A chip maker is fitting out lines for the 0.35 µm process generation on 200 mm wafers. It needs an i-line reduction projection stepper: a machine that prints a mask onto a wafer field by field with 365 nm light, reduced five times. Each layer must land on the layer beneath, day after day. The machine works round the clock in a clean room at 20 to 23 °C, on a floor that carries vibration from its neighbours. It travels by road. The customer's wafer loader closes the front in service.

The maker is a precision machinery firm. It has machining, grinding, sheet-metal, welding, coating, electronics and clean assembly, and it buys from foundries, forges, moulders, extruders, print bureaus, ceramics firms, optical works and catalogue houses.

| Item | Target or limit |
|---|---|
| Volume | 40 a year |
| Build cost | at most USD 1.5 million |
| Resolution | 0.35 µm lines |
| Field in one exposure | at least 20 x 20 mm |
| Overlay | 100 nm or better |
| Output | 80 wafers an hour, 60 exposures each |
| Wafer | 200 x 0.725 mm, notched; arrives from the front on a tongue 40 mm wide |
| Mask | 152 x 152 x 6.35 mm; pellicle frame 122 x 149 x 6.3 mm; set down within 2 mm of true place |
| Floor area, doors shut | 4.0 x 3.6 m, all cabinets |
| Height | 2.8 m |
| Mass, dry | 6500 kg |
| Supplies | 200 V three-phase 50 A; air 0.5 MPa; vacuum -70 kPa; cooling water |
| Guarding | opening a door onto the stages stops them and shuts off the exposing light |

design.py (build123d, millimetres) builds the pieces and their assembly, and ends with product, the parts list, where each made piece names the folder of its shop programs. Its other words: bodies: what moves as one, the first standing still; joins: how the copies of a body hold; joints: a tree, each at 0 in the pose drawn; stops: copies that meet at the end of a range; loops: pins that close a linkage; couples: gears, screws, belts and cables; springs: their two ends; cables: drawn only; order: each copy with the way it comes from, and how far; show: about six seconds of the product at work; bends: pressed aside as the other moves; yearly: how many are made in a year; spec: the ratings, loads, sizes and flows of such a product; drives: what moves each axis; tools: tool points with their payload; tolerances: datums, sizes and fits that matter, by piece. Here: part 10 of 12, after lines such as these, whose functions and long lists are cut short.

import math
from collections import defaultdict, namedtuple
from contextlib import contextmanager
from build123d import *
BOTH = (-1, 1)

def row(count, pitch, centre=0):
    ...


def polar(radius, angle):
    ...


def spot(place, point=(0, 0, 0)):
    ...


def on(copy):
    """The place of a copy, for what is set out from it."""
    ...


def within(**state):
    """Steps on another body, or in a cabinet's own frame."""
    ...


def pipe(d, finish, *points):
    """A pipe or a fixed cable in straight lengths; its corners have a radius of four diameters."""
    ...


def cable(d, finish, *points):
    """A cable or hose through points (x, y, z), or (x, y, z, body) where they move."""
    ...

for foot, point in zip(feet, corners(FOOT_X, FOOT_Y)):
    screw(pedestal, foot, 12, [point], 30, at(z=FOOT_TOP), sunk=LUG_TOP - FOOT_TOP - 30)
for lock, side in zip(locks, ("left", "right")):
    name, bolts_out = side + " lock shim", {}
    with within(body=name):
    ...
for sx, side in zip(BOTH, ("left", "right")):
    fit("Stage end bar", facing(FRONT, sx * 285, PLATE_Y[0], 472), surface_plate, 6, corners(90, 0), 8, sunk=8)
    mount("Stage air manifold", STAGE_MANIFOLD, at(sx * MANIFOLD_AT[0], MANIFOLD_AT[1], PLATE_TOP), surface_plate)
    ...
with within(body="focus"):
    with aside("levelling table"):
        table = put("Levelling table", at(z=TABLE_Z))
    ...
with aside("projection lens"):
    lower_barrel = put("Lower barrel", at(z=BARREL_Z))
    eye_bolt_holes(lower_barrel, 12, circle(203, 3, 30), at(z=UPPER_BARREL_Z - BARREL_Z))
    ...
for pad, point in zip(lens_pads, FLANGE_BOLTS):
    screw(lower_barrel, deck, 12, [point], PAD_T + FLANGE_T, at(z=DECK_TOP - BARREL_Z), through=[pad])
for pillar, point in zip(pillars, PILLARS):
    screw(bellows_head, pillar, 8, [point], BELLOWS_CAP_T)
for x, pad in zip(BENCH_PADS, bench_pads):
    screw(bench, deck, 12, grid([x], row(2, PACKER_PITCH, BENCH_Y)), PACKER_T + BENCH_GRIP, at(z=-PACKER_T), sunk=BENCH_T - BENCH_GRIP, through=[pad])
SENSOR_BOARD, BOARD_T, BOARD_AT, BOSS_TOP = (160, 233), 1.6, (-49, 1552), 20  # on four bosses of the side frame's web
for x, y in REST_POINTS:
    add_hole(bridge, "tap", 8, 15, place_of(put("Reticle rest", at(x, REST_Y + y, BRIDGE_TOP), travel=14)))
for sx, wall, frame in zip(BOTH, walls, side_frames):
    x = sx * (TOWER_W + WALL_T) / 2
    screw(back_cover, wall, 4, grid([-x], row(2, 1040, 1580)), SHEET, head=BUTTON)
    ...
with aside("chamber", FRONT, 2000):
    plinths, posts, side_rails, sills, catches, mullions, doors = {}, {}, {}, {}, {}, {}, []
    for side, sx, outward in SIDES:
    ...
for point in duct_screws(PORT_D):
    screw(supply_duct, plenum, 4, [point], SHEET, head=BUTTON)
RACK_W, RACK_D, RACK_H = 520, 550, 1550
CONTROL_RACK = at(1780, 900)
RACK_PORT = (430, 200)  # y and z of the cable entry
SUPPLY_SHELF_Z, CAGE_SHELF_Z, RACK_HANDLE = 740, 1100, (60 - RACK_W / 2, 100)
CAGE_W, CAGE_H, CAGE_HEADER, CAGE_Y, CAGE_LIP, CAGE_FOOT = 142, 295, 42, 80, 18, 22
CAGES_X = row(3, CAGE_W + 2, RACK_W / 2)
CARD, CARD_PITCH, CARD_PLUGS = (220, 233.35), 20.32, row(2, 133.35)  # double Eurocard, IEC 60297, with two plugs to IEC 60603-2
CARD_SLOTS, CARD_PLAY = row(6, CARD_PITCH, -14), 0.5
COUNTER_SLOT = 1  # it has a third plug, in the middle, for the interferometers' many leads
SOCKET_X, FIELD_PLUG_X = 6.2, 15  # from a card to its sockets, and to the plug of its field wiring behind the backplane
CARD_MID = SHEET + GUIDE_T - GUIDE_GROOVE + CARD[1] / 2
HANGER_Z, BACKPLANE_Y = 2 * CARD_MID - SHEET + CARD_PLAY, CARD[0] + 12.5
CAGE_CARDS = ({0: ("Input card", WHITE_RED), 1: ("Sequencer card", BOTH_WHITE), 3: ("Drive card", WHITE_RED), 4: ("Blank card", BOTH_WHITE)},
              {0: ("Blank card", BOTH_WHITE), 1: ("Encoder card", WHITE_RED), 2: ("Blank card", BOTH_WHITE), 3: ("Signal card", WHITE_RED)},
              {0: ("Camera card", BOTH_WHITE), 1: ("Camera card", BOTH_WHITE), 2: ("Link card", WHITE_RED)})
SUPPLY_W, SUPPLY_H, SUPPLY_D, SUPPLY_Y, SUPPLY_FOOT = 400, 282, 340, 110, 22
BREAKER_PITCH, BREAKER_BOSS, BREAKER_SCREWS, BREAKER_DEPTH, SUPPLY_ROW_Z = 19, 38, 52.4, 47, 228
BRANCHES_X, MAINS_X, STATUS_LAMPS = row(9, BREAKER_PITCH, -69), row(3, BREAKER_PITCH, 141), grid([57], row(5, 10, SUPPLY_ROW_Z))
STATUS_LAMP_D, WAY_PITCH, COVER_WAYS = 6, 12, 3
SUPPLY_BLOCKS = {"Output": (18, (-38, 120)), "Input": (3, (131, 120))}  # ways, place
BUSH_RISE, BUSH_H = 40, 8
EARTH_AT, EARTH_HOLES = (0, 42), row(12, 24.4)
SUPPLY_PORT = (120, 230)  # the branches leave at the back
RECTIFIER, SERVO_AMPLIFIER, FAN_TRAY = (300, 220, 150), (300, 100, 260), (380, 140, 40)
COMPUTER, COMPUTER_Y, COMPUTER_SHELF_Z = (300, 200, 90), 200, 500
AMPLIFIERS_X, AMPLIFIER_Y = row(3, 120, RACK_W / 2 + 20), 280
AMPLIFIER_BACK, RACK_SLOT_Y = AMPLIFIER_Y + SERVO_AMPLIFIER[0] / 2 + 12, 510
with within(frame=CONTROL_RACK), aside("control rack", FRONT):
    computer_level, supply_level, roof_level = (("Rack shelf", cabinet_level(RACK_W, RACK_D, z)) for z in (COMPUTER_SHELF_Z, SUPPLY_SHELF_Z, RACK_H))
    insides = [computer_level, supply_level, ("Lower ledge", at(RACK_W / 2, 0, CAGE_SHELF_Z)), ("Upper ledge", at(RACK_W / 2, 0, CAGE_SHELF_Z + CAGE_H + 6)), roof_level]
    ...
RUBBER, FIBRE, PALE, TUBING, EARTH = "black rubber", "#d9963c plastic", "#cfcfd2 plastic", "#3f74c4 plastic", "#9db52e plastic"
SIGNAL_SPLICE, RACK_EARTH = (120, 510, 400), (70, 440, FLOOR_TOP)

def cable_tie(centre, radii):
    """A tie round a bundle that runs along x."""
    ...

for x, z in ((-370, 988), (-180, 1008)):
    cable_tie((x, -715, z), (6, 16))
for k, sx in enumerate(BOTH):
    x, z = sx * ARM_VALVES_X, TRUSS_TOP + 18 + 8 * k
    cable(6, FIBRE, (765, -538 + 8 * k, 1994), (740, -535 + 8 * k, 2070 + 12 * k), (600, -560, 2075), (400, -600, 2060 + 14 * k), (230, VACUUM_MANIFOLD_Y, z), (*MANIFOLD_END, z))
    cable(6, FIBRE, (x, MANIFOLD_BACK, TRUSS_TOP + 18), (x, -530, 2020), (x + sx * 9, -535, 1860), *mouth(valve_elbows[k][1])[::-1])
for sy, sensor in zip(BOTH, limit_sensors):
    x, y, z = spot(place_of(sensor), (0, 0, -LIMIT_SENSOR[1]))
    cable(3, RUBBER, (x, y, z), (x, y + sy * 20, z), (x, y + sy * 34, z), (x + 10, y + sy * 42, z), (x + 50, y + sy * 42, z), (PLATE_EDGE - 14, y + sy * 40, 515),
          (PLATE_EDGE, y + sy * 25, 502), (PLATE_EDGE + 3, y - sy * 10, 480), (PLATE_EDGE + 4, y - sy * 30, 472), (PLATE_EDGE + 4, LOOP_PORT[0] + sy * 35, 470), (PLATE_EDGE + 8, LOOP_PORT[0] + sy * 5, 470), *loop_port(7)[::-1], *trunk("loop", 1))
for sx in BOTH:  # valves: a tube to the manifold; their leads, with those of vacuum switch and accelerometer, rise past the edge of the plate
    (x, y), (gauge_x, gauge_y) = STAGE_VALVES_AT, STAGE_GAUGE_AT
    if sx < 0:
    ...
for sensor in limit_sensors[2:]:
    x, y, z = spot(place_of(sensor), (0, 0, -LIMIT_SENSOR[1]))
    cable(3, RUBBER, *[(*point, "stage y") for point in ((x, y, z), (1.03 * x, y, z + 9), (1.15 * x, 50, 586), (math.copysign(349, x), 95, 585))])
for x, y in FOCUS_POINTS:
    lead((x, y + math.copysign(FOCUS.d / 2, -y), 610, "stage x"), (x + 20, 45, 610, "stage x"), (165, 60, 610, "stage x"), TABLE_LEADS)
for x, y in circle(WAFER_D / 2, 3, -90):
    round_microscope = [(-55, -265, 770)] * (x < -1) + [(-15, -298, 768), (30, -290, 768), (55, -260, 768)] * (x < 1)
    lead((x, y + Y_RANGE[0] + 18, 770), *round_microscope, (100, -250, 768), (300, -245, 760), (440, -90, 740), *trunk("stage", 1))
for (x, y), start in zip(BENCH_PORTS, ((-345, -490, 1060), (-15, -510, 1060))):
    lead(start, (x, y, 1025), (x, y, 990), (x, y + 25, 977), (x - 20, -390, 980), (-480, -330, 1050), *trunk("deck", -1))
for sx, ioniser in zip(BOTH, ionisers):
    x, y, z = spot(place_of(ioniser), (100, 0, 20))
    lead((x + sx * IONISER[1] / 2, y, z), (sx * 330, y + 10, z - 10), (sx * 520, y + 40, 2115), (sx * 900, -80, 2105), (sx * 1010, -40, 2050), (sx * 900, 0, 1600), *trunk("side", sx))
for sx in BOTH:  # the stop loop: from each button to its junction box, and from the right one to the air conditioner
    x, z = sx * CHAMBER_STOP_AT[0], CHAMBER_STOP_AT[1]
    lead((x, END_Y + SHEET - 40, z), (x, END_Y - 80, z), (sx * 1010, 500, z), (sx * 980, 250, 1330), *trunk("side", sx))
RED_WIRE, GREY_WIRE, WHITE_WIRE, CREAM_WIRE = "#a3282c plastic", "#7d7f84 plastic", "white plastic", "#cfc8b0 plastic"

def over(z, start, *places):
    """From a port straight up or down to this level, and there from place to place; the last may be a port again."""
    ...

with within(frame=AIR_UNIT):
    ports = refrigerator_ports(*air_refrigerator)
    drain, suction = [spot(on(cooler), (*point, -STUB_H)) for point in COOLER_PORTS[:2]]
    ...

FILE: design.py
with within(frame=CONTROL_RACK):
    panel, rectifier_w = on(supply_front), RECTIFIER[1] + 24 - SUPPLY_D
    # DC unit: each terminal's wire has a crimped lug, and goes through the bush to its breaker or to the rectifier.
    for name, lug, poles in (("Output", "#2a62d0 plastic", [x for x in BRANCHES_X for _ in BOTH]), ("Input", "#e6c820 plastic", MAINS_X)):
        ways, (x, z) = SUPPLY_BLOCKS[name]
        for k, (u, pole) in enumerate(zip(row(ways, WAY_PITCH, x), poles)):
            end = (-90, 127, rectifier_w) if name == "Output" and k % 2 else (pole, SUPPLY_ROW_Z - 32, -40)
            pipe(7, lug, spot(panel, (u, z + 17, 18)), spot(panel, (u, z + 28, 18)))
            pipe(5, WHITE_WIRE, *[spot(panel, point) for point in ((u, z + 28, 18), (u, z + BUSH_RISE, 18), (u, z + BUSH_RISE, -40), end)])
    for poles, u in ((BRANCHES_X[::4], -90), (MAINS_X, 110)):
        for pole in poles:
            pipe(6, RUBBER, *[spot(panel, point) for point in ((pole, SUPPLY_ROW_Z + 22, -BREAKER_DEPTH), (pole, SUPPLY_ROW_Z + 22, -72), (u, 127, -72), (u, 127, rectifier_w))])
    for u, v in STATUS_LAMPS:
        pipe(2, RED_WIRE, *[spot(panel, point) for point in ((u, v, -14), (u, v, -60), (85, 127, -70), (85, 127, rectifier_w))])
    # Its feed from the air conditioner parts into three phases and the earth.
    parting, (ways, (x, z)) = (185, 18, 24), SUPPLY_BLOCKS["Input"]
    way_up = [(-100, RACK_PORT[0] - 55, RACK_PORT[1]), (45, RACK_PORT[0] - 55, RACK_PORT[1]), (45, RACK_PORT[0] - 55, 440), (430, RACK_SLOT_Y, 440), (430, RACK_SLOT_Y, 800), (495, 460, 770), (495, 86, 756)]
    pipe(14, RUBBER, *[spot(CONTROL_RACK.inverse(), point) for point in RACK_FEED], (-300, 420, 30), *way_up, spot(panel, parting))
    for u in row(ways, WAY_PITCH, x):
        pipe(8, WHITE_WIRE, spot(panel, (u, z - 19, 19)), spot(panel, (u, z - 42, 19)))
        cable(6, RUBBER, *[spot(panel, point) for point in ((u, z - 42, 19), (u + 4, z - 58, 20), (110 + 0.4 * u, 36, 22), parting)])
    cable(4, EARTH, *[spot(panel, point) for point in ((EARTH_HOLES[-2], EARTH_AT[1] - 4, 7), (EARTH_HOLES[-2] + 3, 16, 12), (135, 4, 30), (170, 8, 28), parting)])
    pipe(6, EARTH, spot(on(chassis), (170, SUPPLY_D, 20)), *over(470, (415, RACK_SLOT_Y - 12, 760), RACK_EARTH))
    # Branches: out at the back to amplifiers, backplanes and fan tray.
    port_x, port_y, port_z = spot(on(chassis), (SUPPLY_PORT[0], SUPPLY_D, SUPPLY_PORT[1]))
    fork, behind = (port_x, port_y + 25, port_z), CAGE_Y + BACKPLANE_Y + BOARD_T
    pipe(18, RUBBER, spot(panel, (BRANCHES_X[0], SUPPLY_ROW_Z - 22, -57)), spot(panel, (30, SUPPLY_ROW_Z - 22, -57)), (port_x, 300, port_z), fork)
    for k, (x, amplifier_x) in enumerate(zip(CAGES_X, AMPLIFIERS_X)):
        pipe(8, RUBBER, fork, (port_x, RACK_SLOT_Y, port_z), (amplifier_x, RACK_SLOT_Y + 10, 800), (amplifier_x, RACK_SLOT_Y + 10, 315), (amplifier_x, AMPLIFIER_BACK, 315))
        pipe(6, RUBBER, fork, (port_x, RACK_SLOT_Y, port_z), (x, 480, CAGE_SHELF_Z + CARD_MID), (x, behind, CAGE_SHELF_Z + CARD_MID))
        pipe(5, GREY_WIRE, SIGNAL_SPLICE, (amplifier_x + 30, 490, 380), (amplifier_x + 30, 490, 265), (amplifier_x + 30, AMPLIFIER_BACK, 265))
        for slot, (name, _) in CAGE_CARDS[k].items():  # field wiring, from the plug behind each card
            if name != "Blank card":
                u, z = x + CARD_SLOTS[slot] + FIELD_PLUG_X, CAGE_SHELF_Z + CARD_MID + CARD_PLUGS[0]
                pipe(7, GREY_WIRE, (u, behind, z), (u, 440, z), (SIGNAL_SPLICE[0] + 8 * slot, RACK_SLOT_Y - 8 + 8 * k, 1040), SIGNAL_SPLICE)
    # The computer's supply, and its line to the link card; the interferometers' leads to the middle plug of the encoder card.
    ports = [spot(on(computer), (u, -COMPUTER[1] / 2 - 6, 40)) for u in (-90, 90)]
    pipe(6, RUBBER, fork, (port_x, RACK_SLOT_Y, port_z), (port_x, RACK_SLOT_Y, 640), (ports[0][0], 60, 640), (ports[0][0], 60, ports[0][2]), ports[0])
    pipe(5, GREY_WIRE, (SIGNAL_SPLICE[0], RACK_SLOT_Y, 620), (ports[1][0], 50, 620), (ports[1][0], 50, ports[1][2]), ports[1])
    u, z = CAGES_X[1] + CARD_SLOTS[COUNTER_SLOT] + FIELD_PLUG_X, CAGE_SHELF_Z + CARD_MID
    pipe(9, GREY_WIRE, (u, behind, z), (u, 450, z), (SIGNAL_SPLICE[0], RACK_SLOT_Y, 1040), SIGNAL_SPLICE)
    for x in (142, 360):  # the fans' supply and their alarm
        cable(9, CREAM_WIRE, fork, (port_x, 505, 1010), (x, 490, 1300), (x, 420, 1445), (x - 10, 220, 1425), (x, 150, 1443), (x + 40, 150, 1495), (x + 50, 180, RACK_H - 26), (x + 50, 215, RACK_H - 22))
    # A twisted loom from the first card of the right cage climbs over the upper ledge, and a round cable drops from that card.
    loom = [(352, 80, 1158), (358, 52, 1136), (390, 44, 1132), (425, 42, 1145), (455, 42, 1165), (468, 42, 1195), (461, 42, 1240), (456, 42, 1275), (466, 40, 1315), (467, 34, 1352), (458, 26, 1382),
            (432, 36, 1400), (405, 58, 1412), (350, 80, 1416), (335, 200, 1416), (335, 380, 1440), (335, 440, 1400), (345, 400, 1250), (CAGES_X[2] + CARD_SLOTS[0] + FIELD_PLUG_X, behind + 10, 1170)]
    for k, colour in enumerate(("#e8e2d0", "#b8323a", "#d8c23c", "#3e7a4a", "#e8e2d0", "#7a4a34", "#d98a9a", "#26262a")):
        points = []
        for n, (before, point, beyond) in enumerate(zip(loom[:1] + loom, loom, loom[1:] + loom[-1:])):
            across = Plane(point, z_dir=Vector(beyond) - Vector(before))
            points.append(tuple(across.from_local_coords(polar(9 if 1 < n < 10 else 4, 45 * k + 50 * n))))
        cable(4, colour + " plastic", *points)
    cable_tie(loom[11], (9, 12))
    cable(12, "#55555a plastic", (350, CAGE_Y, 1190), (356, 60, 1150), (362, 30, 1115), (366, 26, 1065), (370, 60, 1038), (375, 150, 1032), (375, 460, 1034), (300, 495, 1000), (200, RACK_SLOT_Y, 800), (190, RACK_SLOT_Y, 700), SIGNAL_SPLICE)

# ---------------------------------------------------------------- product

FIELD = 22
BLINDS_IN = {f"{side} blind": -4 for side in ("left", "right", "front", "rear")}
CHAMBER_DOORS = ("left front door", "left rear door", "right front door", "right rear door")

LATCHED_DOORS = (*CHAMBER_DOORS, "switch door")
SERVICE_DOORS = (*LATCHED_DOORS, "left bay door", "right bay door", "rack door")

product = {
    "name": "i-line reduction projection stepper",
    "yearly": 40,
